Builders of welding and handling cells need a floor-standing, six-axis heavy payload robot arm. It moves spot-welding guns and heavy workpieces between stations that stand close together all round it. Long-reach robots of this payload take too much floor and can't work near their own base. The arm runs three shifts a day among weld spatter, dust and splashed water.

It is bolted to a steel bedplate. It works from the user's existing cabinet, which has six servo drives on a 600 V DC link, 8 A at 24 V for brakes, and an RS-422 link for position data. If the controller fails, the three main axes must still be stopped mechanically at full load and speed.

We have machining, fabrication, painting and assembly shops. Our suppliers are those usual in machine building: foundries, forges, gear cutters, sheet-metal shops, moulders, heat treaters, electronics firms, and makers of drives and bearings.

| Target | Value |
|---|---|
| Robots a year | 400 |
| Payload | 160 kg, its centre up to 150 mm ahead of the tool flange and 100 mm off its axis |
| Reach, base axis to wrist centre | 1,573 mm |
| Turn about the base | at least a full turn |
| Wrist bend | at least ±100° |
| Forearm roll and tool roll | at least ±300° each |
| Speed | main axes 100°/s, wrist axes 150°/s, or more |
| Repeatability | ±0.1 mm |
| Mass | at most 800 kg |
| Fixed base, in plan | within 800 × 800 mm |
| Sealing | IP65 |
| Tool interface | ISO 9409-1-125: 160 h8 rim, 80 H7 recess, M10 threads and a 10 H7 pin hole on a 125 mm circle |

The designer's answer:

**What the load asks of each axis**

The payload weighs 1,570 N. Its centre lies up to √(365² + 100²) = 378 mm from the wrist centre, as the flange stands 215 mm ahead of that centre. A5, and A4 with the hand bent sideways, therefore hold 1,570 × 0.378 = 594 N m, plus about 30 N m for the hand.

At full stretch the load is 1.13 m from the elbow and 1.75 m from the shoulder. That is 1,770 and 2,750 N m. I estimate another 600 and 2,000 N m for the arm's own weight, so A3 must hold about 2,400 N m and A2 about 4,750. A1 carries no weight, but it must swing 160 × 1.95² = 608 kg m² of payload.

**Dividing up the reach**

The shoulder stands 200 mm ahead of the base axis, the link is 620 mm long, and the forearm runs 752 mm forward with a 40 mm drop. Together they reach 200 + 620 + 753 = 1,573 mm. The drop lets the folded forearm clear the shoulder.

A forked link would carry the elbow from both sides, but it needs a second wall and bearing and takes the place where the A2 and A3 motors can sit on their axes. I use a one-sided link that bows outward, so the forearm folds past it.

A balancer would relieve A2, but it fills the space behind the column. The chosen drive holds 5,200 N m without one, and its 36 N m brake holds 36 × 236 = 8,500 N m at the joint.

**Six drives from two motor sizes**

A backlash of one arcminute at the shoulder moves the load 0.5 mm at 1.75 m. I therefore choose cycloidal reducers over ordinary planetary heads. They also contain the main joint bearings, whose tilting load their maker must confirm.

A1 to A3 share a 5.5 kW motor of 27 N m at stall. The wrist axes share a 2.2 kW motor of 6.8 N m. Before losses:

- A1: total ratio 35 × 102/18 = 198. The rated 3,100 N m takes 15.6 N m of motor torque and equals the reducer's rating.
- A2: ratio 236. Holding 4,750 N m takes 20 N m; the reducer is rated 5,400 N m. At 115°/s the motor turns at 4,520 rpm of its 4,600.
- A3: ratio 219. Holding 2,400 N m takes 11 N m; the reducer is rated 3,700 N m.
- A4 and A5: ratios 148 and 151. Holding 625 N m takes 4.2 N m; the reducers are rated 1,000 and 900 N m.
- A6: ratio 112. The load 100 mm off its axis needs 157 N m, or 1.4 N m at the motor; the reducer is rated 500 N m.

**Keeping the middle of the base open**

A motor on the A1 axis would block the way for cables. I set it 150 mm to one side, where it drives a hollow reducer through spur gears. A guard tube with an 80 mm bore leads the cables up the middle.

**A wrist without cables**

Motors in the hand would load every axis behind them, at 6.4 kg each. Behind the elbow they would stick out 255 mm beyond its drum, and their shafts would have to pass the A3 reducer. They go in an open trough ahead of the elbow.

Their 88 mm frames just fit round the forearm axis: the upper two are 91 mm apart between centres. A tube and a shaft inside it carry A5 and A6 through the hollow A4 reducer, and mitre gears turn the drives at the wrist. No cable crosses A4, so A4 and A6 each turn ±350°. The wrist axes are coupled, which the controller must cancel.

The trough weakens the forearm's root. A tie 32 mm wide and 22 mm deep crosses above the motors and takes the pull of bending. I estimate 66 MPa at A3's rated torque and 166 MPa at its peak, still to be tested. Sand-cast A356-T6 may yield at about 165 MPa, and a broken tie drops the load, so before release the tie must be made thick enough for the peak, for a crash into a stop and for fatigue. The A6 motor's cables cross close above it and must be led clear.

**Iron near the floor, aluminium farther out**

The base, column and link are ductile iron, for stiffness, and so is the wrist body, whose neck is only about 104 mm across. The forearm, A4 housing and swing housing are A356-T6, since iron would weigh about 2.6 times as much where A2 and A3 must lift it.

At 400 a year a sand-casting pattern pays, while a die for such large pieces doesn't. The fourteen castings have drafted walls, and stock only where they are milled. Gears are hobbed and case-hardened, round pieces are turned, and panels and most brackets are laser-cut. The conduit clamps are moulded, as twelve to a robot make 4,800 a year.

The link is held at the shoulder by 33 M10 screws. At 50 kN each and a friction of 0.12 they carry 50 × 0.12 × (24 × 0.112 + 9 × 0.088) = 21 kN m, against a peak of 12.

**Stopping an axis that turns more than once**

A fixed post and dog, each about 30 mm wide at 235 mm radius, would leave A1 only some 345°. The dog instead pushes a slider 58 mm either way, which allows ±185°. Past that the slider folds a soft steel cup, at an estimated 60 kN over 43 mm, or 2.6 kJ. The axis then sees 60 × 0.235 = 14 kN m, once, and the cup is renewed.

A2 and A3 meet 40 mm acetal buffers. The link's dogs have radial faces, so they meet a buffer's inner edge first, at about 11°. At A2's peak that edge, 150 mm from the axis, takes up to 12,000/0.150 = 80 kN, so it yields before the whole face bears. How far the buffers crush is to be tested.

**Cables, sealing and zeroing**

The motor cables and the earth lead form one set, made and tested with its plugs on and held by split clamps. Between the base socket and a clamp high on the column, 1,250 mm of it twists by 185°, or 148° a metre. Two conduits climb the outside of the link, one for power and one for resolver signals. The brakes draw 3 × 1.2 + 3 × 0.6 = 5.4 A.

Lip seals and O-rings close the gearboxes. A bought gauge cartridge at each axis finds a notch in the next link to restore its zero.

**Building and servicing it**

The A1 reducer, ring and column are joined on the bench and lowered into the base. The A2 drive, link and forearm follow. The wrist slides into the forearm with its three motors in place, and the hand is built on afterwards, so that a straight driver reaches the screws round A4. The cable set goes in near the end and is replaced whole. The A1 cups and the oil plugs can be reached from outside, except the A1 drain, which lies behind a blank panel.

**Check against the brief**

The model doesn't yet have the changes needed before release: it still has the 22 mm tie with the A6 motor's cables close above it, the 5.5 kW motor on A2, the A1 stop that can't take up the full energy, and the tight cable bends, bare cables and thin A3 cores named below.

- Volume: met by the chosen processes at 400 a year.
- Payload: met by the drives for holding, except that A2's 4,750 of 5,200 N m leaves under a tenth and rests on my estimate of the arm's weight, which must be summed from its pieces. It is missed by the forearm's tie, which A3's peak loads to about its yield point. How thick the tie must be, and how the A6 motor's cables then pass it, has to be worked out. The structure is to be tested with the thicker tie.
- Reach: met, 1,573 mm.
- Base turn: met, 370°.
- Wrist bend: met, ±120°.
- Forearm and tool roll: met, ±350° each.
- Speed: missed by A2 at full stretch, to be tested on the other axes. The gearing gives at least 115°/s on the main axes and 170°/s on the wrist's, but lifting the load at full stretch at 100°/s takes 4,750 × 1.75 = 8.3 kW from A2's 5.5 kW motor, which it can give only as a short peak, if at all. Before release A2 needs a stronger motor that the cabinet's drive can still feed.
- Repeatability: to be tested.
- Mass: met, 677 kg specified.
- Base in plan: met; the stop housing's corner is farthest out, at 357 mm from the axis, so all of it lies in a 714 mm circle.
- IP65: to be tested. The A1 bore and the room in the base are open and drain.
- Tool interface: met, drawn with the 160 mm rim, 80 mm recess, eleven M10 threads and 10 mm pin hole on the 125 mm circle.
- Cabinet: met for brakes, at 5.4 of 8 A, and RS-422 data. The buyer must still say whether the drives give the main motors 18 A, and 42 A at peak, and whether 24 V can also feed the resolver board's 0.5 A.
- Mechanical stops: missed by A1, to be tested on A2 and A3. The A1 cup has no energy to spare over the estimated run-on, and a motor still driving at its peak of 7,800 N m adds 7,800 × 0.043/0.235 = 1.4 kJ. Before release the stop must be made to take up both; a longer fold alone won't do, as the dog slips past the slider after some 20 mm more. For A2 and A3 the moving energy and the motor's push must be set against what a buffer takes.
- Work near the base: the wrist centre folds to 0.40 m from the shoulder axis; which such poses clear the column must be worked out.
- Three shifts among weld spatter: not shown. Reducer and bearing life must be worked out for the cell's cycle, and the bare cables on the column and forearm need a cover.

Some weak spots stay open. The conduits flex on 44 to 50 mm near A2 and A3, where 108 mm is advised, and the loop in the base on 67 mm instead of 88; both need wider bends before cable life is tested. With all motors at rated torque, the 2.5 mm² cores of A3 are at their limit and must grow to 4 mm². A3 has its whole range only for part of A2's, and the controller must keep the folded arm off its own column. The forearm casting may hold a void of about 2.5 cm³ in its belly, clear of threads and tie, which the foundry must feed or chill away.

design.py (build123d, millimetres) builds the pieces and their assembly, and ends with product, the parts list, where each made piece names the folder of its shop programs. Its other words: bodies: what moves as one, the first standing still; joins: how the copies of a body hold; joints: a tree, each at 0 in the pose drawn; stops: copies that meet at the end of a range; couples: gears, screws, belts and cables; followers: pushed along until they touch; order: each copy with the way it comes from, and how far; show: about six seconds of the product at work; stands: false if it is held, hung or bolted down; mounted: what a wall, door or bench holds; pushed: stays until it is moved on; carries: the load of its use; yearly: how many are made in a year; spec: the ratings, loads, sizes and flows of such a product; drives: what moves each axis; tools: tool points with their payload; harnesses: wires and cables with their ends, holds and runs, cut to length; tolerances: datums, sizes and fits that matter, by piece. Part 1 of 5:

FILE: design.py
"""Compact six-axis industrial robot: 160 kg payload, 1573 mm reach, one-sided link arm, in-line wrist."""
import math
from bisect import bisect
from functools import cache
from itertools import accumulate
from typing import NamedTuple

from build123d import *


# ---------------------------------------------------------------- axes
A2_X, A2_Z, LINK, FOREARM, ELBOW_DROP, HAND = 200, 445, 620, 752, 40, 215  # with this drop the folded forearm clears the shoulder
POSE = {"A1": 15, "A2": -112.5, "A3": 101.5, "A4": 0, "A5": -6.5, "A6": 0}
TRAVEL = {"A1": (-185, 185), "A2": (-145, 45), "A3": (-130, 145), "A4": (-350, 350), "A5": (-120, 120), "A6": (-350, 350)}
BASE = Location((0, 0, 0), (0, 0, -POSE["A1"]))
COLUMN = Location()
UPPER = Location((A2_X, 0, A2_Z), (0, POSE["A2"], 0)) * Location((0, 0, 0), (90, 0, 0))  # x along the link, z outward
ARM = Location((UPPER * Location((LINK, 0, 0))).position, (0, POSE["A2"] + POSE["A3"], 0))
WRIST = ARM * Location((FOREARM, 0, -ELBOW_DROP))
SWING = WRIST * Location((0, 0, 0), (0, POSE["A5"], 0))
X, Y, Z = Vector(1, 0, 0), Vector(0, 1, 0), Vector(0, 0, 1)

# ---------------------------------------------------------------- fits and standards
STOCK, LEAD, PRESS, BOND, PLAY = 3, 0.5, 0.02, 0.03, 0.06
DRAFT, PARTING_STOCK = 1.5, 5  # a face that crosses a casting's parting has its draft in the stock
BACKLASH = 0.1  # of a spur mesh, in modules: it takes up the centres' scatter and what the teeth move in hardening
MITRE_BACKLASH, SHIM = 0.06, (12, 18, 1)  # a DIN 988 shim, picked at assembly, sets it behind each small mitre gear
JOURNAL, TUBE_JOURNAL, HUB_BORE = 12.01, 30.015, 11.99  # m5 bearing seats, and the hubs that are pressed on the smaller one
PITCH = {3: 0.5, 4: 0.7, 5: 0.8, 6: 1, 8: 1.25, 10: 1.5, 12: 1.75, 16: 2}
CLEAR = {3: 3.4, 4: 4.5, 5: 5.5, 6: 6.6, 8: 9, 10: 11, 12: 13.5, 16: 17.5}
HEAD = {3: (5.5, 2.5), 4: (7, 3), 5: (8.5, 4), 6: (10, 5), 8: (13, 6), 10: (16, 8), 12: (18, 10), 16: (24, 14)}  # ISO 4762: head, key
KEYS = {4: (4, 2.5, 16), 5: (5, 3, 12), 6: (6, 3.5, 28), 8: (7, 4, 28)}  # DIN 6885 by width: height, depth in the shaft, length
SQUEEZED = {1.5: 1.15, 2: 1.5, 3: 2.3}  # O-ring cord, and the depth of its recess
DRILL_POINT = 140
GAUGE_THREAD, GAUGE_TIP, GAUGE_REACH, GAUGE_HEAD = 18, 20.5, 22, (16, 14)  # from a cartridge's seat to its nose, its resting pin and the other link's land
GAUGE_STROKE, BRACKET_T = 5, 6


def face(origin, out, x=None):
    """A working plane whose normal points out of the metal."""
    return Plane(origin, x or (Y if abs(out.X) > 0.99 else Z.cross(out) if abs(out.X) > 1e-6 else X), out)


def polar(r, angle, x=0, y=0):
    return x + r * math.cos(math.radians(angle)), y + r * math.sin(math.radians(angle))


def circle(r, count, start=0):
    return [polar(r, start + 360 * k / count) for k in range(count)]


def corners(x, y):
    return [(x, y), (-x, y), (-x, -y), (x, -y)]


def rod(d, z0, z1, on=Plane.XY, at=(0, 0)):
    return Solid.make_cylinder(d / 2, z1 - z0, Plane(on.from_local_coords((*at, z0)), on.x_dir, on.z_dir))


def spun(points, on=Plane.XY):
    """A body of revolution about the plane's normal, from its half section (radius, height)."""
    return Solid.revolve(Face(Wire.make_polygon([(r, 0, z) for r, z in points])), 360, Axis.Z).moved(on.location)


def ring(bore, d, z0, z1, on=Plane.XY):
    return spun([(bore / 2, z0), (d / 2, z0), (d / 2, z1), (bore / 2, z1)], on)


def block(x0, x1, y0, y1, z0, z1, radius=0, along=None):
    box = Solid.make_box(x1 - x0, y1 - y0, z1 - z0, Plane((x0, y0, z0)))
    return box.fillet(radius, box.edges().filter_by(along) if along else box.edges()) if radius else box


def rounded_face(points):
    """A polygon of corners (x, y) or (x, y, radius)."""
    shape = Face(Wire.make_polygon([p[:2] for p in points]))
    for x, y, radius in (p for p in points if len(p) == 3):
        shape = shape.fillet_2d(radius, [shape.vertices().sort_by_distance((x, y, 0))[0]])
    return shape


def prism(points, z0, z1, on=Plane.XY):
    return Solid.extrude(rounded_face(points), (0, 0, z1 - z0)).moved(on.offset(z0).location)


def drum(points, on=Plane.XY, arc=360):
    """A cast body of revolution with rounded edges."""
    return Solid.revolve(rounded_face(points).moved(Plane.XZ.location), arc, Axis.Z).moved(on.location)


def sector(points, middle, arc, on=Plane.XY):
    """Part of a cast ring, to both sides of the angle `middle`."""
    return drum(points, Plane(on.location * Location((0, 0, 0), (0, 0, middle - arc / 2))), arc)


def oblong(length, width, radius, x=0, y=0):
    return [(x + u, y + v, radius) for u, v in corners(length / 2, width / 2)]


def between(x0, x1, y0, y1, radius):
    return oblong(x1 - x0, y1 - y0, radius, (x0 + x1) / 2, (y0 + y1) / 2)


def fan(inner, outer, middle, arc):
    """The outline of part of a ring, to both sides of the angle `middle`."""
    near, far = ([Vector(*polar(r, middle + k * arc / 2)) for k in (-1, 0, 1)] for r in (inner, outer))
    return Face(Wire([Edge.make_three_point_arc(*far), Edge.make_line(far[2], near[2]), Edge.make_three_point_arc(*near[::-1]), Edge.make_line(near[0], far[0])]))


def lean(height):
    """How far a cast wall draws in over this height."""
    return height * math.tan(math.radians(DRAFT))


def drafted(outline, below, above, on=Plane.XY, angle=DRAFT):
    """A cast body that has its outline on the plane, and draws in from there to both sides."""
    base = outline if isinstance(outline, Face) else rounded_face(outline)
    def half(way):
        body = Solid.extrude(base, way)
        return body.draft(body.faces().filter_by(Plane.XY, reverse=True), Plane((0, 0, 0), z_dir=way), angle)
    first, *second = (half(Z * end) for end in (-below, above) if end)
    return (first.fuse(*second) if second else first).moved(on.location)


def beyond(on, size, pull=Z):
    """What lies outside the stock of a face that the parting runs across; the stock thins out to both sides."""
    half = size / 2 + 2
    low, high = PARTING_STOCK - lean(half), PARTING_STOCK + 10
    return prism([(low, -half), (high, -half), (high, half), (low, half), (PARTING_STOCK, 0)], -half, half, Plane(on.origin, on.z_dir, on.z_dir.cross(pull)))


def boss(d, height, on, at=(0, 0)):
    """A tapered cast boss that rises to the plane and carries machining stock."""
    return Solid.make_cone(d / 2 + height / 6, d / 2, height + STOCK, Plane(on.from_local_coords((*at, -height)), on.x_dir, on.z_dir))


# ---------------------------------------------------------------- machined features
class Seat(NamedTuple):
    """A round face, recess or bore. `cored` is open already, `spigot` is left standing, `fit` gives H7 and a lead-in, and `above` is the stock on it."""
    name: str
    on: Plane
    d: float
    depth: float = 0
    cored: float = 0
    spigot: float = 0
    above: float = STOCK
    fit: bool = False
    lead: bool = True

    def cutters(self):
        r, hub = self.d / 2, self.spigot / 2
        mouth = [(r, -LEAD), (r + 2 * LEAD, LEAD), (hub, LEAD)] if self.fit and self.lead else [(r, self.above + LEAD), (hub, self.above + LEAD)]
        return [spun([(hub, -self.depth), (r, -self.depth), *mouth], self.on)]


class Holes(NamedTuple):
    """Drilled holes. `thread` is the tapped length, `sink` a counterbore or spot face (diameter, depth)."""
    name: str
    on: Plane
    points: list
    d: float
    depth: float
    thread: float = 0
    fine: float = 0
    sink: tuple = ()
    above: float = 0
    ream: bool = False
    point: float = DRILL_POINT

    @property
    def pitch(self):
        return self.fine or PITCH[self.d]

    @property
    def core(self):
        return round(self.d - self.pitch + 0.01, 1) if self.thread else self.d

    def seats(self):
        """Where the screws' heads bear."""
        return [self.on.location * Location((*p, -self.sink[1] if self.sink else 0)) for p in self.points]

    def cutters(self):
        steps = [self.sink] * bool(self.sink) + [(self.d, self.thread)] * bool(self.thread) + [(self.core, self.depth)]
        section = [(0, self.above + LEAD)]
        for d, depth in steps:
            section += [(d / 2, section[-1][1]), (d / 2, -depth)]
        hole = spun([*section, (0, -self.depth - self.core / 2 / math.tan(math.radians(self.point / 2)))])
        return [hole.moved(self.on.location * Location(p)) for p in self.points]


class Pocket(NamedTuple):
    """A milled flat, pocket or keyway with round corners, centred on `at`; `fit` gives its flanks a finish pass."""
    name: str
    on: Plane
    length: float
    width: float
    depth: float = 0
    radius: float = 11
    at: tuple = (0, 0)
    above: float = STOCK
    fit: bool = False

    def cutters(self):
        with BuildPart(mode=Mode.PRIVATE) as cut:
            with BuildSketch(self.on.offset(-self.depth)), Locations(self.at):
                if 2 * self.radius < self.width:
                    RectangleRounded(self.length, self.width, self.radius)
                else:
                    SlotOverall(self.length, self.width)
            extrude(amount=self.depth + self.above + LEAD)
        return cut.solids()


class Notch(NamedTuple):
    """The 90 degree groove along x that a gauge pin drops into when the axis is mastered"""
    name: str
    on: Plane
    length: float = 16
    depth: float = 2

    def cutters(self):
        with BuildPart(mode=Mode.PRIVATE) as cut:
            with BuildSketch(self.on.offset(LEAD)):
                SlotCenterToCenter(self.length, 2 * (self.depth + LEAD) + 0.04)
            extrude(amount=-self.depth - LEAD, taper=45)
        return cut.solids()


def tapped(name, on, points, d, length, **more):
    return Holes(name, on, points, d, length + math.ceil(3 * PITCH[d]), length, **more)


def oil_port(name, on, points, depth, sink=0, above=STOCK):
    return Holes(name, on, points, 14, depth, 14 + sink, 1.5, (22, sink), above)  # DIN 908 M14x1.5


def gauge_port(on, at=(0, 0), sink=(GAUGE_HEAD[0] + 3, 0)):
    return tapped("gauge cartridge", on, [at], 8, sink[1] + GAUGE_REACH + 1, sink=sink, above=STOCK)


def buffer_seat(on, buffer):
    return tapped("buffer", on, [(0, 0)], buffer[2], buffer[3] + 2, sink=(buffer[0] + 2, 0), above=6)


def earth_point(on, at):
    """Spot-faced, and masked against the paint."""
    return tapped("earth screw", on, [at], 6, 11, sink=(20, 0), above=STOCK)


def keyway(d, width, z):
    return Pocket("keyway", face((d / 2, 0, z), X, Z), KEYS[width][2], width, KEYS[width][1], width / 2, above=0)


def pin_slot(name, on, at, d, depth):
    """The pin in it sets the angle only: the slot runs along x, toward the pilot or pin that centres the piece."""
    return Pocket(name, on, d + 2, d + PIN_PLAY, depth, (d + PIN_PLAY) / 2, at, 0, True)


def key_top(d, width):
    """From the axis to the floor of a hub's keyway."""
    return d / 2 + KEYS[width][0] - KEYS[width][1] + 0.3


def machine(features):
    """Cuts the features out of the part that is being built."""
    add([cutter for feature in features.values() for cutter in feature.cutters()], mode=Mode.SUBTRACT)


# ---------------------------------------------------------------- catalogue sizes of the drives
class Servo(NamedTuple):
    """Flange face at z = 0, body toward +z; the hollow shaft takes a keyed shank."""
    side: float
    diagonal: float
    length: float
    flange: float
    pilot: float
    pcd: float
    screw: int
    stator: float
    rotor: float
    bearing: tuple
    seal: tuple
    shank: tuple
    key: int
    sockets: tuple
    cord: float

    @property
    def holes(self):
        return circle(self.pcd / 2, 4, 45)

    @property
    def recess(self):
        """The pilot's end presses an O-ring on the floor of its recess."""
        return MOTOR_PILOT + SQUEEZED[self.cord]


MAIN_MOTOR = Servo(190, 250, 370, 16, 180, 215, 12, 160, 100, (40, 80, 18), (40, 52, 7), (24, 40), 8, ((255, 26), (325, 16)), 3)
WRIST_MOTOR = Servo(88, 114, 255, 9, 80, 100, 6, 76, 44, (30, 55, 13), (30, 42, 7), (19, 40), 6, ((180, 20), (222, 16)), 2)
MOTOR_PILOT, SOCKET_HEIGHT = 3, 14
MOTOR_SEAL_AT, MOTOR_BEARING_AT = 8, 10  # a DIN 3760 lip seal keeps the gear oil from the front bearing, the winding and the brake
MOTOR_PLAY = {MAIN_MOTOR.pilot: 0.06, WRIST_MOTOR.pilot: 0.02}  # the large recesses are milled, the small ones bored


class Reducer(NamedTuple):
    """Output face at z = 0, input toward +z. The case has a nose, a flange and a pilot, which change at `steps`."""
    output: float
    nose: float
    flange: float
    pilot: float
    steps: tuple
    inside: float
    input: float
    case_holes: list
    case_screw: int
    output_holes: list
    output_screw: int

    @property
    def layout(self):
        """Output flange's thickness, main bearings' section, carrier's journal, cranks' circle radius, discs' width."""
        plate, section = 2 * self.output_screw + 1, round(0.07 * self.inside)
        journal = self.inside - 2 * section
        return plate, section, journal, round((journal + self.input) / 4 - 2), (self.steps[3] - plate - 2 * section - 3) / 2


A2_GROUP = [(112, 10.5 * (k - 3.5)) for k in range(8)] + [(88, 18 * k) for k in (-1, 0, 1)]
WRIST_SCREWS = [polar(108, 90 + a) for a in (-135, -117, -99, -27, -9, 9, 27, 81, 99, 117, 135)]  # none where the A5 motor's sockets pass
NECK_SCREWS = [polar(76, side * a) for a in (9, 21, 33, 62, 73, 84, 95, 147, 159, 171) for side in (-1, 1)]  # where a driver passes the wrist's head
A1_GEAR = Reducer(280, 330, 440, 330, (10, 73, 92, 126), 306, 116, circle(180, 16, 11.25), 12, circle(118, 12, 15), 16)
A2_GEAR = Reducer(250, 274, 350, 290, (8, 55, 118, 138), 264, 30, circle(160, 36, 5), 12,
                  [polar(r, a + group) for group in (60, 180, 300) for r, a in A2_GROUP], 10)
A3_GEAR = Reducer(216, 236, 290, 240, (8, 43, 78, 112), 228, 30, circle(134, 30, 6), 10, circle(97, 24, 7.5), 10)
A4_GEAR = Reducer(174, 200, 236, 190, (5, 29, 57, 69), 182, 45, [polar(109, 18 * k) for k in (*range(1, 10), *range(12, 19))], 10, NECK_SCREWS, 8)
A5_GEAR = Reducer(138, 180, 180, 144, (2, 46, 64, 76), 136, 16, [polar(80, 18 * k) for k in range(-7, 8)], 8, circle(57, 16, 11.25), 8)
A6_GEAR = Reducer(120, 140, 170, 128, (5, 19, 37, 59), 118, 12, circle(77, 16, 11.25), 6, circle(50, 12, 15), 8)
RATIO = {"A1": 35, "A2": 236, "A3": 219, "A4": 59, "A5": 79, "A6": 79}
SMALL_BEARING, TUBE_BEARING, FORK_BEARING, CENTRE_BEARING = (12, 28, 8), (30, 55, 13), (50, 72, 12), (110, 140, 16)  # 6001, 6006, 61910, 61822
NEEDLE_BEARING, TUBE_SEAL, FORK_SEAL, HUB_CAP, SEAL_OVERSIZE = (14, 20, 12), (90, 110, 12), (50, 58, 4), (55, 8), 0.3
NECK_SEAL, SHAFT_SEAL, CARTRIDGE_SEAL = (34, 52, 8), (14, 20, 3), (12, 24, 7)  # they part the wrist's four oil chambers
FORK_BALL, CENTRE_BALL = 6, 8
CARRIER_CAP, CARRIER_CAP_AT = (16, 4), 7  # it closes the bore by which an anvil backs the input shaft of A5 or A6
CIRCLIP = (11.5, 15.7, 1)  # DIN 471 for a 12 shaft: groove, outside, thickness
O_RINGS = {"Column": (380, 3), "Hub": (150, 3), "Neck": (60, 3), "Sleeve": (54, 2), "Cartridge": (54, 1.5), "Drain": (10, 2),
           **{kind: (m.pilot - 2 * m.cord, m.cord) for kind, m in (("Main motor", MAIN_MOTOR), ("Wrist motor", WRIST_MOTOR))}}
BUFFER, WRIST_BUFFER = (40, 30, 6, 10), (40, 12, 6, 6)  # diameter, height, screw and its depth in the seat
BUFFER_FLOOR = 6  # under the head of a buffer's screw
DOWEL, SHEAR_PIN, BLOCK_PIN, PIN_OVERSIZE = (8, 20), (12, 24), (16, 40), 0.015  # the hardened pins are m6, and shut in between two blind holes
PIN_PLAY, PIN_POSITION = 0.05, 0.025  # a slot or hole that slides over a pin is this much over size; the zone for the holes of two pins that both bear
GLAND, FOUR_GLAND = (16, 19, 5.4), (25, 30, 13.6)  # thread, spanner, opening
EARTH_NUT_H, EARTH_WASHER_T, LUG_T = 6.8, 0.8, 1
CONDUIT_D, CONDUIT_PITCH, CLAMP_W, CLAMP_H, CLAMP_WALL, CLAMP_HOLES = 31, 35, 34, 22, 3, [(0, -47), (0, 47)]
CLAMP_BORE, HARNESS_D = CONDUIT_D - 0.6, 27.5

# ---------------------------------------------------------------- base
FOOT_R, FOOT_H, LUG_R, LUG_W, LUG_H, ANCHOR_R, ANCHOR_PAIR, BOLT_DEPTH = 265, 18, 303, 116, 26, 277, 68, 3
BASE_H, CONE_FOOT_R, CONE_TOP_R, BASE_WALL_R, BASE_ROOM_R, BASE_PARTING = 170, 252, 216, 205, 193, 1
DECK_Z, A1_Z, DECK_HOLE = 78, 100, 190
PANEL_X, PANEL_Z, PANEL_W, PANEL_H, PANEL_T = 260, 52, 232, 92, 4
PANEL_HOLES = corners(104, 36)
DRAIN_AT, DRAIN_D, DRAIN_Z, CARRIER_PIN = (0, 126), 8, 86, (0, -118)
STOP_ANGLE, STOP_FOOT_Z, STOP_SCREWS, STOP_PINS = 158, 112, [(238, y) for y in (-48, 0, 48)], [(238, y) for y in (-24, 24)]
HOLDER_ANGLE, HOLDER_FOOT_Z, HOLDER_SCREWS, HOLDER_DOWEL = 26, 132, [(238, -16), (238, 16)], [(238, 0)]
STOP, HOLDER = Location((0, 0, 0), (0, 0, STOP_ANGLE)), Location((0, 0, 0), (0, 0, HOLDER_ANGLE))
STOP_SEAT, HOLDER_SEAT = Plane(STOP).offset(STOP_FOOT_Z), Plane(HOLDER).offset(HOLDER_FOOT_Z)
ANCHORS = [polar(side * ANCHOR_PAIR / 2, a + 90, *polar(ANCHOR_R, a)) for a in range(45, 360, 90) for side in (-1, 1)]
REAR_PANEL, SIDE_PANEL = face((-PANEL_X, 0, PANEL_Z), -X, -Y), face((0, PANEL_X, PANEL_Z), Y, -X)
TRAY_SEAT, TRAY_HOLES = face((0, 0, 10), -Z), circle(184, 3)
BASE_CUTS = {
    "tooling": Holes("drain holes", face((0, 0, A1_Z - 4), Z), circle(174, 4, 52), CLEAR[6], 24),
    **{f"sole {k}": Pocket("sole of a lug", face((*p, 0), -Z, X * math.copysign(1, p[0])), 180, 180, radius=32) for k, p in enumerate(corners(161, 161))},
    "pins": Holes("locating pins", face((0, 0, 0), -Z), circle(ANCHOR_R, 2, 45), 16, FOOT_H, ream=True),
    "carrier": Holes("carrier screws", face((0, 0, DECK_Z), -Z), A1_GEAR.output_holes, CLEAR[16], 32, sink=(28, 0), above=STOCK),
    "tray": tapped("cable tray screws", TRAY_SEAT, TRAY_HOLES, 6, 14, sink=(21, 0), above=STOCK),
    "deck": Seat("deck", face((0, 0, A1_Z + 5), Z), A1_GEAR.output + 36, cored=DECK_HOLE - 4),
    "pilot": Seat("carrier pilot", face((0, 0, A1_Z + 5), Z), A1_GEAR.output, 5, DECK_HOLE - 4, fit=True),
    "carrier pin": pin_slot("slot for the carrier's pin", face((*CARRIER_PIN, A1_Z), Z, Y), (0, 0), SHEAR_PIN[0], 14),
    "oil way": Holes("A1 oil way", face((0, 0, A1_Z), Z), [DRAIN_AT], DRAIN_D, A1_Z - DRAIN_Z, sink=(O_RINGS["Drain"][0] + 4, SQUEEZED[2])),
    "stop pad": Pocket("stop pad", STOP_SEAT, 50, 150, at=(247, 0)),
    "stop": tapped("stop screws", STOP_SEAT, STOP_SCREWS, 12, 26),
    "stop pins": Holes("stop pins", STOP_SEAT, STOP_PINS, SHEAR_PIN[0], 14, ream=True),
    "holder pad": Pocket("gauge holder pad", HOLDER_SEAT, 56, 84, at=(252, 0)),
    "holder": tapped("gauge holder screws", HOLDER_SEAT, HOLDER_SCREWS, 10, 20),
    "holder dowel": Holes("gauge holder dowel", HOLDER_SEAT, HOLDER_DOWEL, DOWEL[0], 14, ream=True),
    "earth": earth_point(face((0, 0, 2 * PANEL_Z), Z), (-243, -70)),
    "anchors": Holes("anchor holes", face((0, 0, 0), -Z), ANCHORS, 25, LUG_H + 3),
    "spots": Holes("anchor spot faces", face((0, 0, LUG_H + 2), Z), ANCHORS, 45, 2, point=180),
    "rear face": Pocket("panel face", REAR_PANEL, PANEL_W + 24, PANEL_H + 34, above=6),
    "rear": tapped("panel screws", REAR_PANEL, PANEL_HOLES, 6, 13),
    "side face": Pocket("panel face", SIDE_PANEL, PANEL_W + 24, PANEL_H + 34, above=6),
    "side": tapped("panel screws", SIDE_PANEL, PANEL_HOLES, 6, 13),
    "drain": oil_port("A1 oil drain", SIDE_PANEL, [(0, DRAIN_Z - PANEL_Z)], PANEL_X - DRAIN_AT[1] + DRAIN_D / 2, sink=4, above=0),  # behind the blank panel
}


@cache
def base_casting():
    parting = Plane.XY.offset(BASE_PARTING)
    with BuildPart() as base:
        add(drum([(0, BASE_PARTING), (FOOT_R, BASE_PARTING), (FOOT_R - 0.5, FOOT_H, 6), (CONE_FOOT_R, FOOT_H, 6), (CONE_TOP_R, BASE_H, 6), (0, BASE_H)]))
        with PolarLocations(0, 4, start_angle=45):
            add(drafted([(215, -90), (258, -LUG_W / 2, 30), (LUG_R, -LUG_W / 2, 18), (LUG_R, LUG_W / 2, 18), (258, LUG_W / 2, 30), (215, 90)],
                        STOCK + BASE_PARTING, LUG_H + 2 - BASE_PARTING, parting))
            add(drafted([(200, -136), (226, -136), (262, -82, 90), (290, -56), (290, 56), (262, 82, 90), (226, 136), (200, 136)], 0, FOOT_H - 2, parting, 8))  # the foot flares into each lug
        window = block(BASE_WALL_R - 30, FOOT_R + 20, -42, 42, FOOT_H + 6, BASE_H - 20, 10, Axis.X) - rod(2 * BASE_WALL_R, 0, BASE_H)
        for side in (-1, 1):  # two pockets and a gusset between each pair of lugs
            with PolarLocations(0, 4, start_angle=13 * side):
                add(window, mode=Mode.SUBTRACT)
        with PolarLocations(0, 2, start_angle=90, angular_range=180):  # connector boxes
            add(block(PANEL_X, LUG_R, -80, 80, 0, BASE_H), mode=Mode.SUBTRACT)
            add(prism([(-PANEL_W / 2 - 4, BASE_PARTING), (PANEL_W / 2 + 4, BASE_PARTING), (PANEL_W / 2 + 1, 2 * PANEL_Z, 8), (-PANEL_W / 2 - 1, 2 * PANEL_Z, 8)], 150, PANEL_X + STOCK, Plane.YZ))
        for seat, reach, half in ((HOLDER_SEAT, 252, 31), (STOP_SEAT, 256, 62)):
            add(prism([(190, -60), (230, -60), (reach, -30, 6), (reach, STOCK), (190, STOCK)], -half, half, Plane.XZ).moved(seat.location))
        add(prism([(221, STOCK), (LUG_R, STOCK), (LUG_R, 70), (219, 70)], -90, 90, Plane.XZ).moved(STOP_SEAT.location), mode=Mode.SUBTRACT)
        add(rod(56, LUG_H + 10, BASE_H, at=ANCHORS[3]), mode=Mode.SUBTRACT)  # room for a socket
        add(boss(16, 4, BASE_CUTS["earth"].on, BASE_CUTS["earth"].points[0]))
        add(drum([(0, -10), (BASE_ROOM_R + 3, -10), (BASE_ROOM_R, DECK_Z - 2, 8), (DECK_HOLE / 2 + 1, DECK_Z - 2, 4), (DECK_HOLE / 2, A1_Z + 8),
                  (152, A1_Z + 8), (158, A1_Z - 4, 4), (BASE_ROOM_R, A1_Z - 4, 8), (BASE_ROOM_R + 3, BASE_H + 5), (0, BASE_H + 5)]), mode=Mode.SUBTRACT)
        with PolarLocations(0, 4, start_angle=35):  # the cone is hollow behind each lug
            add(drum([(180, -10), (CONE_FOOT_R - 12, -10), (CONE_FOOT_R - 30, DECK_Z - 10, 8), (180, DECK_Z - 10)], arc=20), mode=Mode.SUBTRACT)
        with PolarLocations(0, 2, start_angle=90, angular_range=180):  # tunnels that pass the plugs and drain to the underside
            add(block(160, FOOT_R + 5, -90, 90, 14, DECK_Z - 4, 10, Axis.X), mode=Mode.SUBTRACT)
        add(block(-13, 13, DRAIN_AT[1] - 14, PANEL_X + STOCK, DRAIN_Z - 15, A1_Z, 5, Axis.Y))  # rib round the oil drain
        add([boss(18, DECK_Z - TRAY_SEAT.origin.Z, TRAY_SEAT, p) for p in TRAY_HOLES])
    return base.part


def make_base():
    with BuildPart() as base:
        add(base_casting())
        machine(BASE_CUTS)
    return base.part


# ---------------------------------------------------------------- trailing stop of A1, behind the base
# The ring's dog carries the slider along, so that A1 turns more than once; past either limit the slider crushes a pad, which is then renewed
DOG_R, FINGER_W, FINGER_Z = (222, 248), 30, (153, 169)
CHANNEL_X, CHANNEL_Z, STOP_WALL, SLIDER_L, SLIDER_PLAY, STOP_TRAVEL = (254, 294), 133, 18, 66, 0.2, 58
PAD_D, PAD_L, PAD_BORE = 28, 75, (23, 64)  # a steel cup that folds up at about 60 kN over 43 mm
CHANNEL_END, STOP_TOP = STOP_TRAVEL + SLIDER_L / 2 + PAD_L, face((0, 0, FINGER_Z[1] + SLIDER_PLAY), Z)
CHANNEL_AXIS = face((sum(CHANNEL_X) / 2, 0, FINGER_Z[0]), Y)
STOP_ENDS = [face(CHANNEL_AXIS.origin + Y * side * (CHANNEL_END + STOP_WALL), Y * side) for side in (-1, 1)]
STOP_PARTING, STOP_LID_HOLES = STOP_FOOT_Z + 2, [(CHANNEL_X[1] + STOP_WALL / 2, y) for y in range(-130, 131, 65)]
COVERED_ANCHORS = [(STOP.inverse() * Location(p)).position for p in ANCHORS[2:4]]
STOP_CUTS = {
    "foot": Pocket("foot", face((268, 0, STOP_FOOT_Z), -Z, Y), 150, 112),
    "pins": Holes("shear pins", face((0, 0, STOP_FOOT_Z), -Z), STOP_PINS, SHEAR_PIN[0] + PIN_PLAY, 14, ream=True),
    "top": Pocket("lid face", face((283, 0, STOP_TOP.origin.Z), Z, Y), 2 * CHANNEL_END + 56, 80),
    "channel": Pocket("slider channel", face((CHANNEL_AXIS.origin.X, 0, STOP_TOP.origin.Z), Z, Y), 2 * CHANNEL_END, CHANNEL_X[1] - CHANNEL_X[0], STOP_TOP.origin.Z - CHANNEL_Z, 6.5, above=0),
    **{f"access {k}": Seat("way to a floor bolt", face((p.X, p.Y, FINGER_Z[0]), Z), 28, FINGER_Z[0] - STOP_FOOT_Z, above=0) for k, p in enumerate(COVERED_ANCHORS)},
    "screws": Holes("foot screws", face((0, 0, FINGER_Z[0] - 2), Z), STOP_SCREWS, CLEAR[12], 40, sink=(20, 22), above=1),
    "lid": tapped("lid screws", STOP_TOP, STOP_LID_HOLES, 8, 17),
    **{f"end {k}": Holes("pad screw", on, [(0, 0)], CLEAR[6], STOP_WALL + 1, sink=(14, 4), above=1) for k, on in enumerate(STOP_ENDS)},
}
SLIDER_BLANK = (DOG_R[0] + 1, CHANNEL_X[1] - SLIDER_PLAY, -SLIDER_L / 2, SLIDER_L / 2, CHANNEL_Z, FINGER_Z[1])
SLIDER_CUTS = {
    "step": Pocket("step under the finger", face((CHANNEL_X[0] + SLIDER_PLAY - 20, 0, CHANNEL_Z), -Z, Y), SLIDER_L + 24, 40, FINGER_Z[0] - CHANNEL_Z, above=0),
    **{f"side {side}": Pocket("side of the finger", face((CHANNEL_X[0] + SLIDER_PLAY - 18, side * (FINGER_W / 2 + 11), FINGER_Z[1]), Z), 36, 22, 17, 4.5, above=0) for side in (-1, 1)},
}


@cache
def stop_housing_casting():
    (inner, outer), end, parting = CHANNEL_X, CHANNEL_END + STOP_WALL + 1, Plane.XY.offset(STOP_PARTING)
    back, ledge, top = outer + STOP_WALL + 2, FINGER_Z[0] - 2 - STOP_PARTING, STOP_TOP.origin.Z + STOCK - STOP_PARTING
    with BuildPart() as housing:
        add(drafted([(inner - STOP_WALL, -end, 6), (back, -end, 20), (back, end, 20), (inner - STOP_WALL, end, 6)], 0, top, parting))
        add(drafted(between(DOG_R[0] + 1, outer, -62, 62, 6), STOP_PARTING - STOP_FOOT_Z + STOCK, top, parting))
        add(prism([(200, ledge), (inner, ledge, 3), (inner + 1, top + 1), (200, top + 1)], -end - 1, end + 1, Plane.XZ).moved(parting.location), mode=Mode.SUBTRACT)  # the dog passes over the ledge
        add(drafted(between(inner + 1, outer - 2, 2 - CHANNEL_END, CHANNEL_END - 2, 6), STOP_TOP.origin.Z - CHANNEL_Z, 0, STOP_TOP.offset(STOCK)), mode=Mode.SUBTRACT)
        add(drafted(between(200, inner + 8, 6 - CHANNEL_END, CHANNEL_END - 6, 3), top - ledge, 0, STOP_TOP.offset(STOCK)), mode=Mode.SUBTRACT)
    return housing.part


def make_stop_housing():
    with BuildPart() as housing:
        add(stop_housing_casting())
        machine(STOP_CUTS)
    return housing.part


def make_stop_slider():
    with BuildPart() as slider:
        add(block(*SLIDER_BLANK))
        machine(SLIDER_CUTS)
    return slider.part


# ---------------------------------------------------------------- holder of the A1 gauge
HOLDER_D, HOLDER_END, HOLDER_Z, A1_LAND = 54, 306, FINGER_Z[0] - 3, face((DOG_R[1] - 1, 0, 161), X, Z)
HOLDER_FACE = A1_LAND.offset(HOLDER_END - A1_LAND.origin.X)
HOLDER_CUTS = {
    "foot": Pocket("foot", face((234, 0, HOLDER_FOOT_Z), -Z, Y), 82, 40, above=6),
    "dowel": Holes("dowel", face((0, 0, HOLDER_FOOT_Z), -Z), HOLDER_DOWEL, DOWEL[0], 10, ream=True),
    "screws": Holes("foot screws", face((0, 0, HOLDER_Z), Z), HOLDER_SCREWS, CLEAR[10], 20, sink=(18, 10), above=1),
    "gauge": gauge_port(HOLDER_FACE, sink=(22, HOLDER_END - A1_LAND.origin.X - GAUGE_REACH)),
}


@cache
def gauge_holder_casting():
    nose = DOG_R[1] + 5 - HOLDER_END
    with BuildPart() as holder:
        add(drum([(0, nose), (HOLDER_D / 2, nose + 3, 6), (HOLDER_D / 2, -1, 18), (0, 1)], face((HOLDER_END, 0, HOLDER_Z), X)))
        add(drafted(between(226, 268, -30, 30, 6), HOLDER_Z - HOLDER_FOOT_Z + STOCK, 0, Plane.XY.offset(HOLDER_Z)))
    return holder.part


def make_gauge_holder():
    with BuildPart() as holder:
        add(gauge_holder_casting())
        machine(HOLDER_CUTS)
    return holder.part


# ---------------------------------------------------------------- notched ring
RING_R, RING_Z0, RING_Z1, RING_TURN = 245, A1_Z + A1_GEAR.steps[2], 236, -49
NOTCHES, NOTCH_W, NOTCH_R, NOTCH_Z, RING_SCREW_R = 20, 29, 214, 224, 229
CHAMBER_D, CHAMBER_Z, COLUMN_PIN_ANGLE = 366, 228, 162
RING = Location((0, 0, 0), (0, 0, RING_TURN))
SCOOP_ANGLES = [9, 27, 45]  # the three screws under the shoulder's scoop are shorter
RING_SCREW_ANGLES = [a for a in range(9, 360, 360 // NOTCHES) if a not in SCOOP_ANGLES]
DOG_ARC, DOG_Z, DOG_SCREWS = 30, A1_Z + A1_GEAR.steps[1], [polar(234, a) for a in (-9, 9)]
TENON_W, TENON_H = 34, 12  # the dog's tenon stands in a milled notch and takes the blow
DOG = Location((0, 0, 0), (0, 0, STOP_ANGLE - 180 - RING_TURN))  # on the ring
RING_BELOW, RING_ABOVE = face((0, 0, RING_Z0), -Z), face((0, 0, RING_Z1), Z)
RING_CUTS = {
    "tooling": Holes("tooling holes", RING_ABOVE, circle(RING_SCREW_R, 4, 54), CLEAR[6], RING_Z1 - RING_Z0 + 8, above=STOCK),
    "tooling above": Holes("their counterbores", RING_ABOVE, circle(RING_SCREW_R, 4, 54), 18, 6, above=STOCK, point=118),
    "tooling below": Holes("their counterbores", RING_BELOW, circle(RING_SCREW_R, 4, -54), 18, 6, above=STOCK, point=118),
    "bottom": Seat("reducer face", RING_BELOW, 2 * RING_R + 10, cored=A1_GEAR.pilot - 10),
    "pilot": Seat("reducer pilot", RING_BELOW, A1_GEAR.pilot, CHAMBER_Z - RING_Z0 + 1, A1_GEAR.pilot - 10, fit=True),
    "case": tapped("case screws", RING_BELOW, A1_GEAR.case_holes, 12, 24),
    "column": Holes("column screws", face((0, 0, NOTCH_Z), -Z), [polar(RING_SCREW_R, -a) for a in RING_SCREW_ANGLES], CLEAR[12], RING_Z1 - NOTCH_Z + 1, sink=(22, 0), above=STOCK),
    "scoop": Holes("short column screws", face((0, 0, NOTCH_Z), -Z), [polar(RING_SCREW_R, -a) for a in SCOOP_ANGLES], CLEAR[10], RING_Z1 - NOTCH_Z + 1, sink=(22, 0), above=STOCK),
    "dog": tapped("stop dog screws", Plane(DOG * RING_BELOW.location), DOG_SCREWS, 12, 25),
    "tenon": Pocket("notch for the dog's tenon", Plane(DOG * RING_BELOW.location), 44, TENON_W, TENON_H + 1, 6.5, (NOTCH_R + 20, 0)),
    "top": Seat("column face", RING_ABOVE, 2 * RING_R + 10, cored=A1_GEAR.pilot - 12),
    "chamber": Seat("gear chamber", RING_ABOVE, CHAMBER_D, RING_Z1 - CHAMBER_Z, A1_GEAR.pilot - 10, fit=True),
    "groove": Seat("O-ring groove", RING_ABOVE, O_RINGS["Column"][0] + 8, SQUEEZED[3], spigot=O_RINGS["Column"][0], above=0),
    "column pin": Holes("column pin", RING_ABOVE, [polar(RING_SCREW_R, COLUMN_PIN_ANGLE)], SHEAR_PIN[0], 14, ream=True),
}


def rim_relief():
    """The link arm dips past the column's rim, also while it crushes its buffer."""
    return prism([(250, 238), (236, 262), (234, 320), (250, 320)], -110, 110, Plane.XZ).rotate(Axis.Z, -35)


@cache
def notched_ring_casting():
    low, high, bore = RING_Z0 - STOCK, RING_Z1 + STOCK, A1_GEAR.pilot / 2 - STOCK
    with BuildPart() as notched:
        add(drum([(bore, low), (RING_R - 1, low), (RING_R, high), (bore - lean(high - low), high)]))
        with PolarLocations(0, NOTCHES, start_angle=180 / NOTCHES):
            add(drafted(between(NOTCH_R, RING_R + 20, -NOTCH_W / 2, NOTCH_W / 2, 9), 0, NOTCH_Z - 2 - low, Plane.XY.offset(low)), mode=Mode.SUBTRACT)
    return notched.part


def make_notched_ring():
    with BuildPart() as notched:
        add(notched_ring_casting())
        machine(RING_CUTS)
    return notched.part


DOG_CUTS = {
    "tenon": Pocket("end of the tenon", face((235, 0, RING_Z0 + TENON_H), Z, Y), 60, 48),
    **{f"top {side}": Pocket("ring face", face((231, side * ((TENON_W - PLAY) / 2 + 30), RING_Z0 + TENON_H), Z), 68, 60, TENON_H) for side in (-1, 1)},
    "screws": Holes("screws", face((0, 0, DOG_Z), -Z), DOG_SCREWS, CLEAR[12], RING_Z0 - DOG_Z + 1, sink=(20, 11), above=1),
    "land": Pocket("A1 gauge land", A1_LAND, 90, 48),
    "notch": Notch("A1 notch", A1_LAND, 8),
}


@cache
def stop_dog_casting():
    (inner, outer), parting = DOG_R, Plane.XY.offset(RING_Z0 + STOCK)
    with BuildPart() as dog:
        add(drafted(fan(inner, outer, 0, DOG_ARC), parting.origin.Z - DOG_Z, 0, parting))
        add(drafted(between(inner, outer + 2, -FINGER_W / 2 - 0.5, FINGER_W / 2 + 0.5, 4), parting.origin.Z - FINGER_Z[0], 0, parting))
        add(drafted(between(inner + 1, RING_R - 1, -TENON_W / 2 - STOCK, TENON_W / 2 + STOCK, 3), 0, TENON_H, parting))
    return dog.part


def make_stop_dog():
    with BuildPart() as dog:
        add(stop_dog_casting())
        machine(DOG_CUTS)
    return dog.part


# ---------------------------------------------------------------- rotating column
COLUMN_TOP, PAD_Z, DRUM_R, A2_OUT_Y, A2_MOTOR_Y, A2_MOTOR_TURN = 305, 312, 177, -130, 70, 33
A2_CASE_Y = A2_OUT_Y + A2_GEAR.steps[2]
A1_MODULE, A1_PINION_TEETH, CENTRE_TEETH, A1_MOTOR_ANGLE = 2.5, 18, 102, 115
A1_MOTOR = face((*polar(A1_MODULE * (A1_PINION_TEETH + CENTRE_TEETH) / 2, A1_MOTOR_ANGLE), PAD_Z), Z, Vector(*polar(1, A1_MOTOR_ANGLE)))
A2_CASE = face((A2_X, A2_CASE_Y, A2_Z), -Y)
A2_MOTOR = face((A2_X, A2_MOTOR_Y, A2_Z), Y, X.rotate(Axis.Y, 180 + A2_MOTOR_TURN))
COLUMN_BELOW, COLUMN_PADS = face((0, 0, RING_Z1), -Z), face((0, 0, PAD_Z), Z)
CHEEK = [(-154, 290), (-150, 452, 20), (-30, 540, 20), (110, 575), (110, 290)]
CHEEK_Y, SCOOP_R = (-80, -52), 183
SIDE_PAD, SIDE_PAD_HOLES = face((-45, -248, 285), -Y), [(-35, 0), (35, 0)]
SHELF_HOLES, COLUMN_TOOLING = [(-158, y) for y in (-20, 18, 56)], [polar(212, a) for a in (41, 77, 149, 203, 239, 275)]
LEDGE_Z = 260
GEAR_ROOM_R, CENTRE_SEAT = 138, face((0, 0, 257), -Z)  # the centre gear turns in a recess of the sole
STAY_AT, STAY_HOLES = face((0, 0, 606), Z), [(-4, -67), (20, -67)]  # high above the base, for a long twist
A2_STOP_ANGLE, A2_STOP_R, BLOCK_ARC, BLOCK_R, BLOCK_Y = 151.5, 170, 28, (150, 230), (-130, -90)
EAR_ARC, EAR_R, BLOCK_PINS = 40, 196, [polar(213, a) for a in (-15.5, 15.5)]  # two pins take the blow and keep the notch in its place
A2_STOP, BLOCK_HOLES = Location((A2_X, 0, A2_Z), (0, -A2_STOP_ANGLE, 0)), [polar(207, a) for a in (-8.5, 0, 8.5)]
BLOCK_SEAT = Plane(A2_STOP * face((0, BLOCK_Y[1], 0), -Y).location)
COLUMN_CUTS = {
    "tooling": Holes("tooling holes", face((0, 0, COLUMN_TOP), Z), COLUMN_TOOLING, CLEAR[6], COLUMN_TOP - RING_Z1 + 5),
    "sole": Seat("ring face", COLUMN_BELOW, 2 * RING_R + 10, spigot=CHAMBER_D + 8),
    "register": Seat("spigot", COLUMN_BELOW, CHAMBER_D + 42, spigot=CHAMBER_D - PLAY, above=2 * STOCK),
    "spigot": Seat("spigot end", COLUMN_BELOW.offset(3), CHAMBER_D + 8, cored=2 * GEAR_ROOM_R - 10),
    "boss": Seat("bearing boss", CENTRE_SEAT, 180, cored=TUBE_SEAL[0]),
    "bearing": Seat("centre gear bearing", CENTRE_SEAT, CENTRE_BEARING[1], CENTRE_BEARING[2] + 0.2, TUBE_SEAL[0], fit=True),  # a sliding seat: the pinion's load stands still on this ring
    "ring": tapped("ring screws", COLUMN_BELOW, [polar(RING_SCREW_R, -a - RING_TURN) for a in RING_SCREW_ANGLES], 12, 26),
    "scoop": Holes("short ring screws", COLUMN_BELOW, [polar(RING_SCREW_R, -a - RING_TURN) for a in SCOOP_ANGLES], 10, 18, 15.5),
    "pin": pin_slot("slot for the ring's pin", COLUMN_BELOW.rotated((0, 0, COLUMN_PIN_ANGLE + RING_TURN)), (RING_SCREW_R, 0), SHEAR_PIN[0], 14),
    "relief": Seat("inner ring relief", CENTRE_SEAT.offset(-CENTRE_BEARING[2]), CENTRE_BEARING[1] - 10, 1, TUBE_SEAL[0], above=0),
    "seal": Seat("tube seal", CENTRE_SEAT.offset(-1 - CENTRE_BEARING[2]), TUBE_SEAL[1], TUBE_SEAL[2] + 2, TUBE_SEAL[0], above=0, fit=True),
    "A1 face": Pocket("A1 motor face", A1_MOTOR, MAIN_MOTOR.side + 7, MAIN_MOTOR.side + 7, radius=32),
    "A1 pilot": Seat("A1 motor pilot", A1_MOTOR, MAIN_MOTOR.pilot, MAIN_MOTOR.recess, fit=True),
    "A1 pinion": Seat("pinion passage", A1_MOTOR, 56, PAD_Z - RING_Z1 + 3.5, above=0),
    "A1 motor": tapped("A1 motor screws", A1_MOTOR, MAIN_MOTOR.holes, 12, 22),
    "shelf face": Pocket("shelf face", face((0, 0, PAD_Z), Z, -X), 120, 136, radius=32, at=(186, -20)),
    "shelf": tapped("shelf screws", COLUMN_PADS, SHELF_HOLES, 8, 16),
    "stay face": Pocket("cable stay face", STAY_AT, 72, 56, at=(-1, -67)),
    "stay": tapped("cable stay screws", STAY_AT, STAY_HOLES, 8, 19),
    "A2 face": Seat("A2 reducer face", A2_CASE, 2 * SCOOP_R - 2, cored=A2_GEAR.pilot - 10),
    "A2 pilot": Seat("A2 reducer pilot", A2_CASE, A2_GEAR.pilot, 22, A2_GEAR.pilot - 26, fit=True),
    "A2 case": tapped("A2 case screws", A2_CASE, A2_GEAR.case_holes, 12, 22),
    "block face": Pocket("stop block face", BLOCK_SEAT, 78, 184, at=(200, 0)),
    "block": tapped("stop block screws", BLOCK_SEAT, BLOCK_HOLES, 16, 25),
    "block pins": Holes("stop block pins", BLOCK_SEAT, BLOCK_PINS, BLOCK_PIN[0], 22, ream=True),
    "side face": Pocket("conduit bracket face", SIDE_PAD, 130, 56),
    "side": tapped("conduit bracket screws", SIDE_PAD, SIDE_PAD_HOLES, 10, 17),
    "lug": tapped("dress pack lug", A2_CASE.offset(14), [(-19, DRUM_R + 20)], 8, 14, sink=(19, 0), above=STOCK),
    "cheek boss": tapped("cable clip boss", face((0, CHEEK_Y[0] + 2, 0), -Y), [(-84, 432)], 6, 12, sink=(18, 0), above=STOCK),
    "eye": tapped("lifting eye boss", face((0, 0, 332), Z), [(-180, -174)], 16, 28, sink=(32, 0), above=STOCK),
    "motor face": Seat("A2 motor face", A2_MOTOR, MAIN_MOTOR.diagonal + 14, cored=60),
    "motor pilot": Seat("A2 motor pilot", A2_MOTOR, MAIN_MOTOR.pilot, MAIN_MOTOR.recess, 60, fit=True),
    "A2 motor": tapped("A2 motor screws", A2_MOTOR, MAIN_MOTOR.holes, 12, 22),
    "A2 oil": oil_port("A2 oil ports", A2_MOTOR, [(0, 110), (0, -110)], 36, above=0),
    "A1 oil": oil_port("A1 oil filler", face((0, 0, COLUMN_TOP - 2), Z), [(-60, -140)], 30),
    "A1 level": oil_port("A1 oil level plug", face((-20, RING_R - 6, CENTRE_SEAT.origin.Z - 3), Y), [(0, 0)], 112, above=8),
}

@cache
def column_casting():
    low = RING_Z1 - STOCK
    deck, shoulder = Plane.XY.offset(COLUMN_TOP - 15), face((A2_X, 0, A2_Z), Y)
    with BuildPart() as column:
        add(drum([(0, low - 3), (CHAMBER_D / 2 + STOCK, low - 3), (CHAMBER_D / 2 + 5, low), (RING_R, low), (RING_R - 0.5, LEDGE_Z, 1.5), (RING_R - 2.5, LEDGE_Z + 1),
                  (RING_R - 3.5, COLUMN_TOP, 14), (0, COLUMN_TOP)]))
        cheek = prism(CHEEK, 0, 100, Plane.XZ) & prism([(CHEEK_Y[0], 280), (CHEEK_Y[1] + 4, 280), (CHEEK_Y[1] - 2, 580), (CHEEK_Y[0], 580)], -200, 200, Plane.YZ)
        add(cheek.fillet(5, [e for f in cheek.faces().sort_by(SortBy.AREA)[-2:] for e in f.edges()]))
        add(prism([(-130, 325, 12), (-130, 440, 12), (-48, 500, 12), (-48, 325, 12)], -CHEEK_Y[0] - 8, 100, Plane.XZ), mode=Mode.SUBTRACT)
        add(drum([(150, -60), (200, -60), (200, 14, 12), (150, 30)], face((A2_X, 0, A2_Z), Y, X.rotate(Axis.Y, -150)), 26))  # bridge from cheek to drum
        add(sector([(SCOOP_R - 4, -38), (BLOCK_R[1], -38, 5), (BLOCK_R[1], STOCK), (SCOOP_R - 4, STOCK)], 0, EAR_ARC + 3, BLOCK_SEAT))
        add(block(-24, 33, -84, -50, 520, STAY_AT.origin.Z + STOCK, 8, Axis.Z))  # post of the cable stay
        add(block(-55, 55, -18, 16, -40, STOCK, 6, Axis.Z).moved(SIDE_PAD.location))
        add(drum([(0, A2_CASE_Y - STOCK), (SCOOP_R, A2_CASE_Y - STOCK), (SCOOP_R, -270), (0, -270)], shoulder), mode=Mode.SUBTRACT)
        add(drum([(0, A2_CASE_Y - STOCK), (DRUM_R - 6, A2_CASE_Y - STOCK), (DRUM_R - 5, A2_CASE_Y + 4), (DRUM_R, A2_CASE_Y + 4, 2),  # a groove is left beside the reducer's flange
                  (DRUM_R - 2, A2_MOTOR_Y - 4, 16), (130, A2_MOTOR_Y - 4), (127, A2_MOTOR_Y + STOCK), (0, A2_MOTOR_Y + STOCK)], shoulder))
        add(prism([(-52, 158), (-34, DRUM_R + 36, 12), (-4, DRUM_R + 36, 12), (18, 160)], -22, 14 + STOCK, A2_CASE) - rod(2 * SCOOP_R, STOCK, 30, A2_CASE))  # lug
        add(rim_relief(), mode=Mode.SUBTRACT)
        add(prism([(60, 285), (234, 285), (60, 345)], 80, 124, Plane.YZ) & drafted(between(91, 113, 50, 205, 4), 0, 60, deck))  # gusset
        add(drafted(oblong(MAIN_MOTOR.side, MAIN_MOTOR.side, 26), 0, 20 + STOCK, A1_MOTOR.offset(-20)))
        add(boss(132, 8, Plane.XY.offset(PAD_Z - 2 - STOCK)))
        add(boss(14, 8, COLUMN_CUTS["cheek boss"].on, COLUMN_CUTS["cheek boss"].points[0]))
        add(drum([(0, -62), (22, -62, 12), (20, STOCK, 10), (0, STOCK)], Plane(COLUMN_CUTS["eye"].seats()[0])))
        add(drafted(between(-230, -146, -36, 72, 10), 0, PAD_Z + STOCK - deck.origin.Z, deck))
        bore = A2_GEAR.pilot / 2 - STOCK
        add(drum([(0, -40), (bore, -40), (bore - 1, 14), (bore - 8, 14), (bore - 10, 38, 8), (35, 38), (34, 90), (0, 90)], shoulder), mode=Mode.SUBTRACT)
        seat = CENTRE_SEAT.origin.Z
        add(drum([(0, low - 10), (GEAR_ROOM_R + 1, low - 10), (GEAR_ROOM_R, seat + 3, 6), (86, seat + 3), (82, seat - STOCK), (50, seat - STOCK), (48, 330), (0, 330)]), mode=Mode.SUBTRACT)
        add(drum([(88, low - 10), (170, low - 10), (168, 287, 8), (90, 287, 8)], face((0, 0, 0), Z, Vector(*polar(1, 200))), 95), mode=Mode.SUBTRACT)  # oil space
    return column.part


def make_column():
    with BuildPart() as column:
        add(column_casting())
        machine(COLUMN_CUTS)
    return column.part


def stop_faces(angles, radius, y):
    """The radial faces that carry an axis's two buffers"""
    return [face(X.rotate(Axis.Y, -a) * radius + Y * y, X.rotate(Axis.Y, -a + 90 * side), Y) for a, side in zip(angles, (1, -1))]


def gauge_land(angle, radius, y):
    """Its x runs outward from the axis"""
    return face(X.rotate(Axis.Y, -angle) * radius + Y * y, -Y, X.rotate(Axis.Y, -angle))


A2_GAUGE_R, A2_NOTCH_ANGLE = 220, 4.5
A2_STOPS = stop_faces((-BLOCK_ARC / 2, BLOCK_ARC / 2), A2_STOP_R, sum(BLOCK_Y) / 2)
BLOCK_CUTS = {
    "sole": Pocket("sole", face((187, BLOCK_Y[1], 0), Y, Z), 180, 110),
    "pins": Holes("shear pins", face((0, BLOCK_Y[1], 0), Y), BLOCK_PINS, BLOCK_PIN[0] + PIN_PLAY, 22, ream=True),
    "top": Pocket("A2 gauge land", face((187, BLOCK_Y[0], 0), -Y, Z), 180, 110),
    "screws": Holes("screws", face((0, BLOCK_Y[0], 0), -Y), BLOCK_HOLES, CLEAR[16], BLOCK_Y[1] - BLOCK_Y[0] + 0.5, sink=(26, 17)),
    "notch": Notch("A2 notch", gauge_land(A2_NOTCH_ANGLE, A2_GAUGE_R, BLOCK_Y[0]), 9),
    **{f"face {k}": Pocket("buffer face", stop, 64, 50, radius=8.5, above=6) for k, stop in enumerate(A2_STOPS)},
    **{f"buffer {k}": buffer_seat(stop, BUFFER)._replace(sink=(), above=0) for k, stop in enumerate(A2_STOPS)},
}


@cache
def stop_block_casting():
    (inner, outer), sole = BLOCK_R, face((0, BLOCK_Y[1] + STOCK, 0), -Y)
    with BuildPart() as stop:
        add(drafted((fan(inner, EAR_R, 0, BLOCK_ARC + 2.5) + fan(EAR_R, outer, 0, EAR_ARC)).face(), 0, BLOCK_Y[1] - BLOCK_Y[0] + 2 * STOCK, sole))
    return stop.part


def make_stop_block():
    with BuildPart() as stop:
        add(stop_block_casting())
        machine(BLOCK_CUTS)
    return stop.part


# ---------------------------------------------------------------- link arm
SHOULDER_R, ELBOW_R, WAIST_R, HUB_FLOOR, A3_OUT_Y = 152, 133, 1050, 160, -138
LINK_OUTSIDE = [(-165, 166), (-80, 182), (0, 216), (110, 264), (200, 281), (310, 284), (430, 274), (520, 252), (620, 221), (700, 202), (765, 193)]
LINK_INSIDE = [(-165, 98), (0, 101), (110, 118), (200, 142), (320, 153), (430, 148), (520, 131), (620, 116), (765, 113)]
LINK_TAPER = [(90, 0), (190, 4), (290, 17)]  # height, and how far the flank has drawn in
GROOVE_W, GROOVE_FLOOR, LINK_WALL, LINK_CLAMPS, CLAMP_SEAT, LINK_BOSSES = 88, 240, 15, (150, 430), 264, [(x, y) for x in (222, 376) for y in (-62, 62)]
A2_DOGS, A2_DOG_R, A3_DOG_R, A3_DOG_ARC = ((-20, -1), (-137, 1)), 179, 180, 15  # an A2 dog's face, and the side that backs it
MASTERING, A3_GAUGE_R, A3_NOTCH_ANGLE = {"A2": -115, "A3": 75}, 174, 200  # at these angles the pins stand over their notches
LINK_GAUGES = {"A2": face((*polar(A2_GAUGE_R, A2_STOP_ANGLE + A2_NOTCH_ANGLE + MASTERING["A2"]), GAUGE_REACH - BLOCK_Y[0]), Z),
               "A3": face((*polar(A3_GAUGE_R, A3_NOTCH_ANGLE - MASTERING["A3"], LINK), GAUGE_REACH + 1 - A3_OUT_Y), Z)}
RELIEF_R = 68  # the hubs are cast clear of the reducers inside this radius
HUBS = {"shoulder": (0, -A2_OUT_Y, A2_GEAR, 125, 72), "elbow": (LINK, -A3_OUT_Y, A3_GEAR, 112, 62)}  # place, carrier face, reducer, recess and boss radii
HUB_CAPS = HUB_FLOOR - 10, HUB_FLOOR - 2  # each lies in a dish in the middle of its hub


def hub_cuts(name, x, seat, gear, recess, centre):
    inner, outer = face((x, 0, seat - 6), -Z), face((x, 0, HUB_FLOOR), Z)
    return {
        f"{name} face": Seat(f"{name} face", inner.offset(-6), gear.output - 10, cored=2 * RELIEF_R - 4),
        f"{name} pilot": Seat(f"{name} pilot", inner, gear.output, 6, gear.output - 10, above=0, fit=True),
        f"{name} seal": Seat(f"{name} O-ring recess", inner.offset(-6), O_RINGS["Hub"][0] + 6, SQUEEZED[3], 2 * RELIEF_R - 6, above=0),
        f"{name} floor": Seat(f"{name} screw face", outer, 2 * recess - 6, spigot=2 * centre + 8),
        f"{name} cap": Seat(f"{name} cap bore", inner.offset(-10), HUB_CAP[0], HUB_FLOOR + 3 - seat, HUB_CAP[0] - 8, above=0, fit=True),
        name: Holes(f"{name} screws", outer, gear.output_holes, CLEAR[10], HUB_FLOOR - seat + 1),
    }


LINK_CUTS = {
    **{key: cut for name, hub in HUBS.items() for key, cut in hub_cuts(name, *hub).items()},
    "tooling": Holes("drain holes", face((0, 0, GROOVE_FLOOR), Z), [(x, y) for x in (230, 455) for y in (-18, 18)], CLEAR[6], 22),
    "clamps": tapped("conduit clamps", face((0, 0, CLAMP_SEAT), Z), [(x, y) for x in LINK_CLAMPS for _, y in CLAMP_HOLES], 6, 14, sink=(24, 0), above=24),
    "bosses": tapped("dress pack bosses", face((0, 0, 288), Z), LINK_BOSSES, 8, 16, sink=(32, 0), above=STOCK),
    **{f"{axis} gauge": gauge_port(on) for axis, on in LINK_GAUGES.items()},
    "earth": earth_point(face((0, 0, GROOVE_FLOOR + 1), Z), (478, -17)),
    "jacks": Holes("jacking holes", face((0, 0, HUB_FLOOR), Z), circle(108, 3, 120), 10, HUB_FLOOR + A2_OUT_Y + 6, HUB_FLOOR + A2_OUT_Y + 3),
}


def link_outline(inset, z):
    """Both hubs, joined by hollow flanks."""
    lower, upper = SHOULDER_R + WAIST_R, ELBOW_R + WAIST_R
    x = (lower ** 2 - upper ** 2 + LINK ** 2) / (2 * LINK)
    centre = Vector(x, math.sqrt(lower ** 2 - x ** 2))
    a, b = centre.normalized() * (SHOULDER_R - inset), X * LINK + (centre - X * LINK).normalized() * (ELBOW_R - inset)
    waist = centre - Y * (WAIST_R + inset)
    c, d, other = (Vector(p.X, -p.Y) for p in (a, b, waist))
    arcs = [(a, waist, b), (b, X * (LINK + ELBOW_R - inset), d), (d, other, c), (c, X * (inset - SHOULDER_R), a)]
    return Wire([Edge.make_three_point_arc(*(p + Z * z for p in arc)) for arc in arcs])


@cache
def link_skin():
    with BuildPart() as skin:
        add(Solid.make_loft([link_outline(inset, z) for z, inset in LINK_TAPER]))
        with BuildSketch(Plane.XZ.offset(-200)):
            with BuildLine():
                Spline(*LINK_OUTSIDE)
                Spline(*LINK_INSIDE)
                Line(LINK_OUTSIDE[0], LINK_INSIDE[0])
                Line(LINK_OUTSIDE[-1], LINK_INSIDE[-1])
            make_face()
        extrude(amount=400, mode=Mode.INTERSECT)
        fillet(skin.faces().sort_by(Axis.Z)[-1].edges(), 14)
    return skin.part
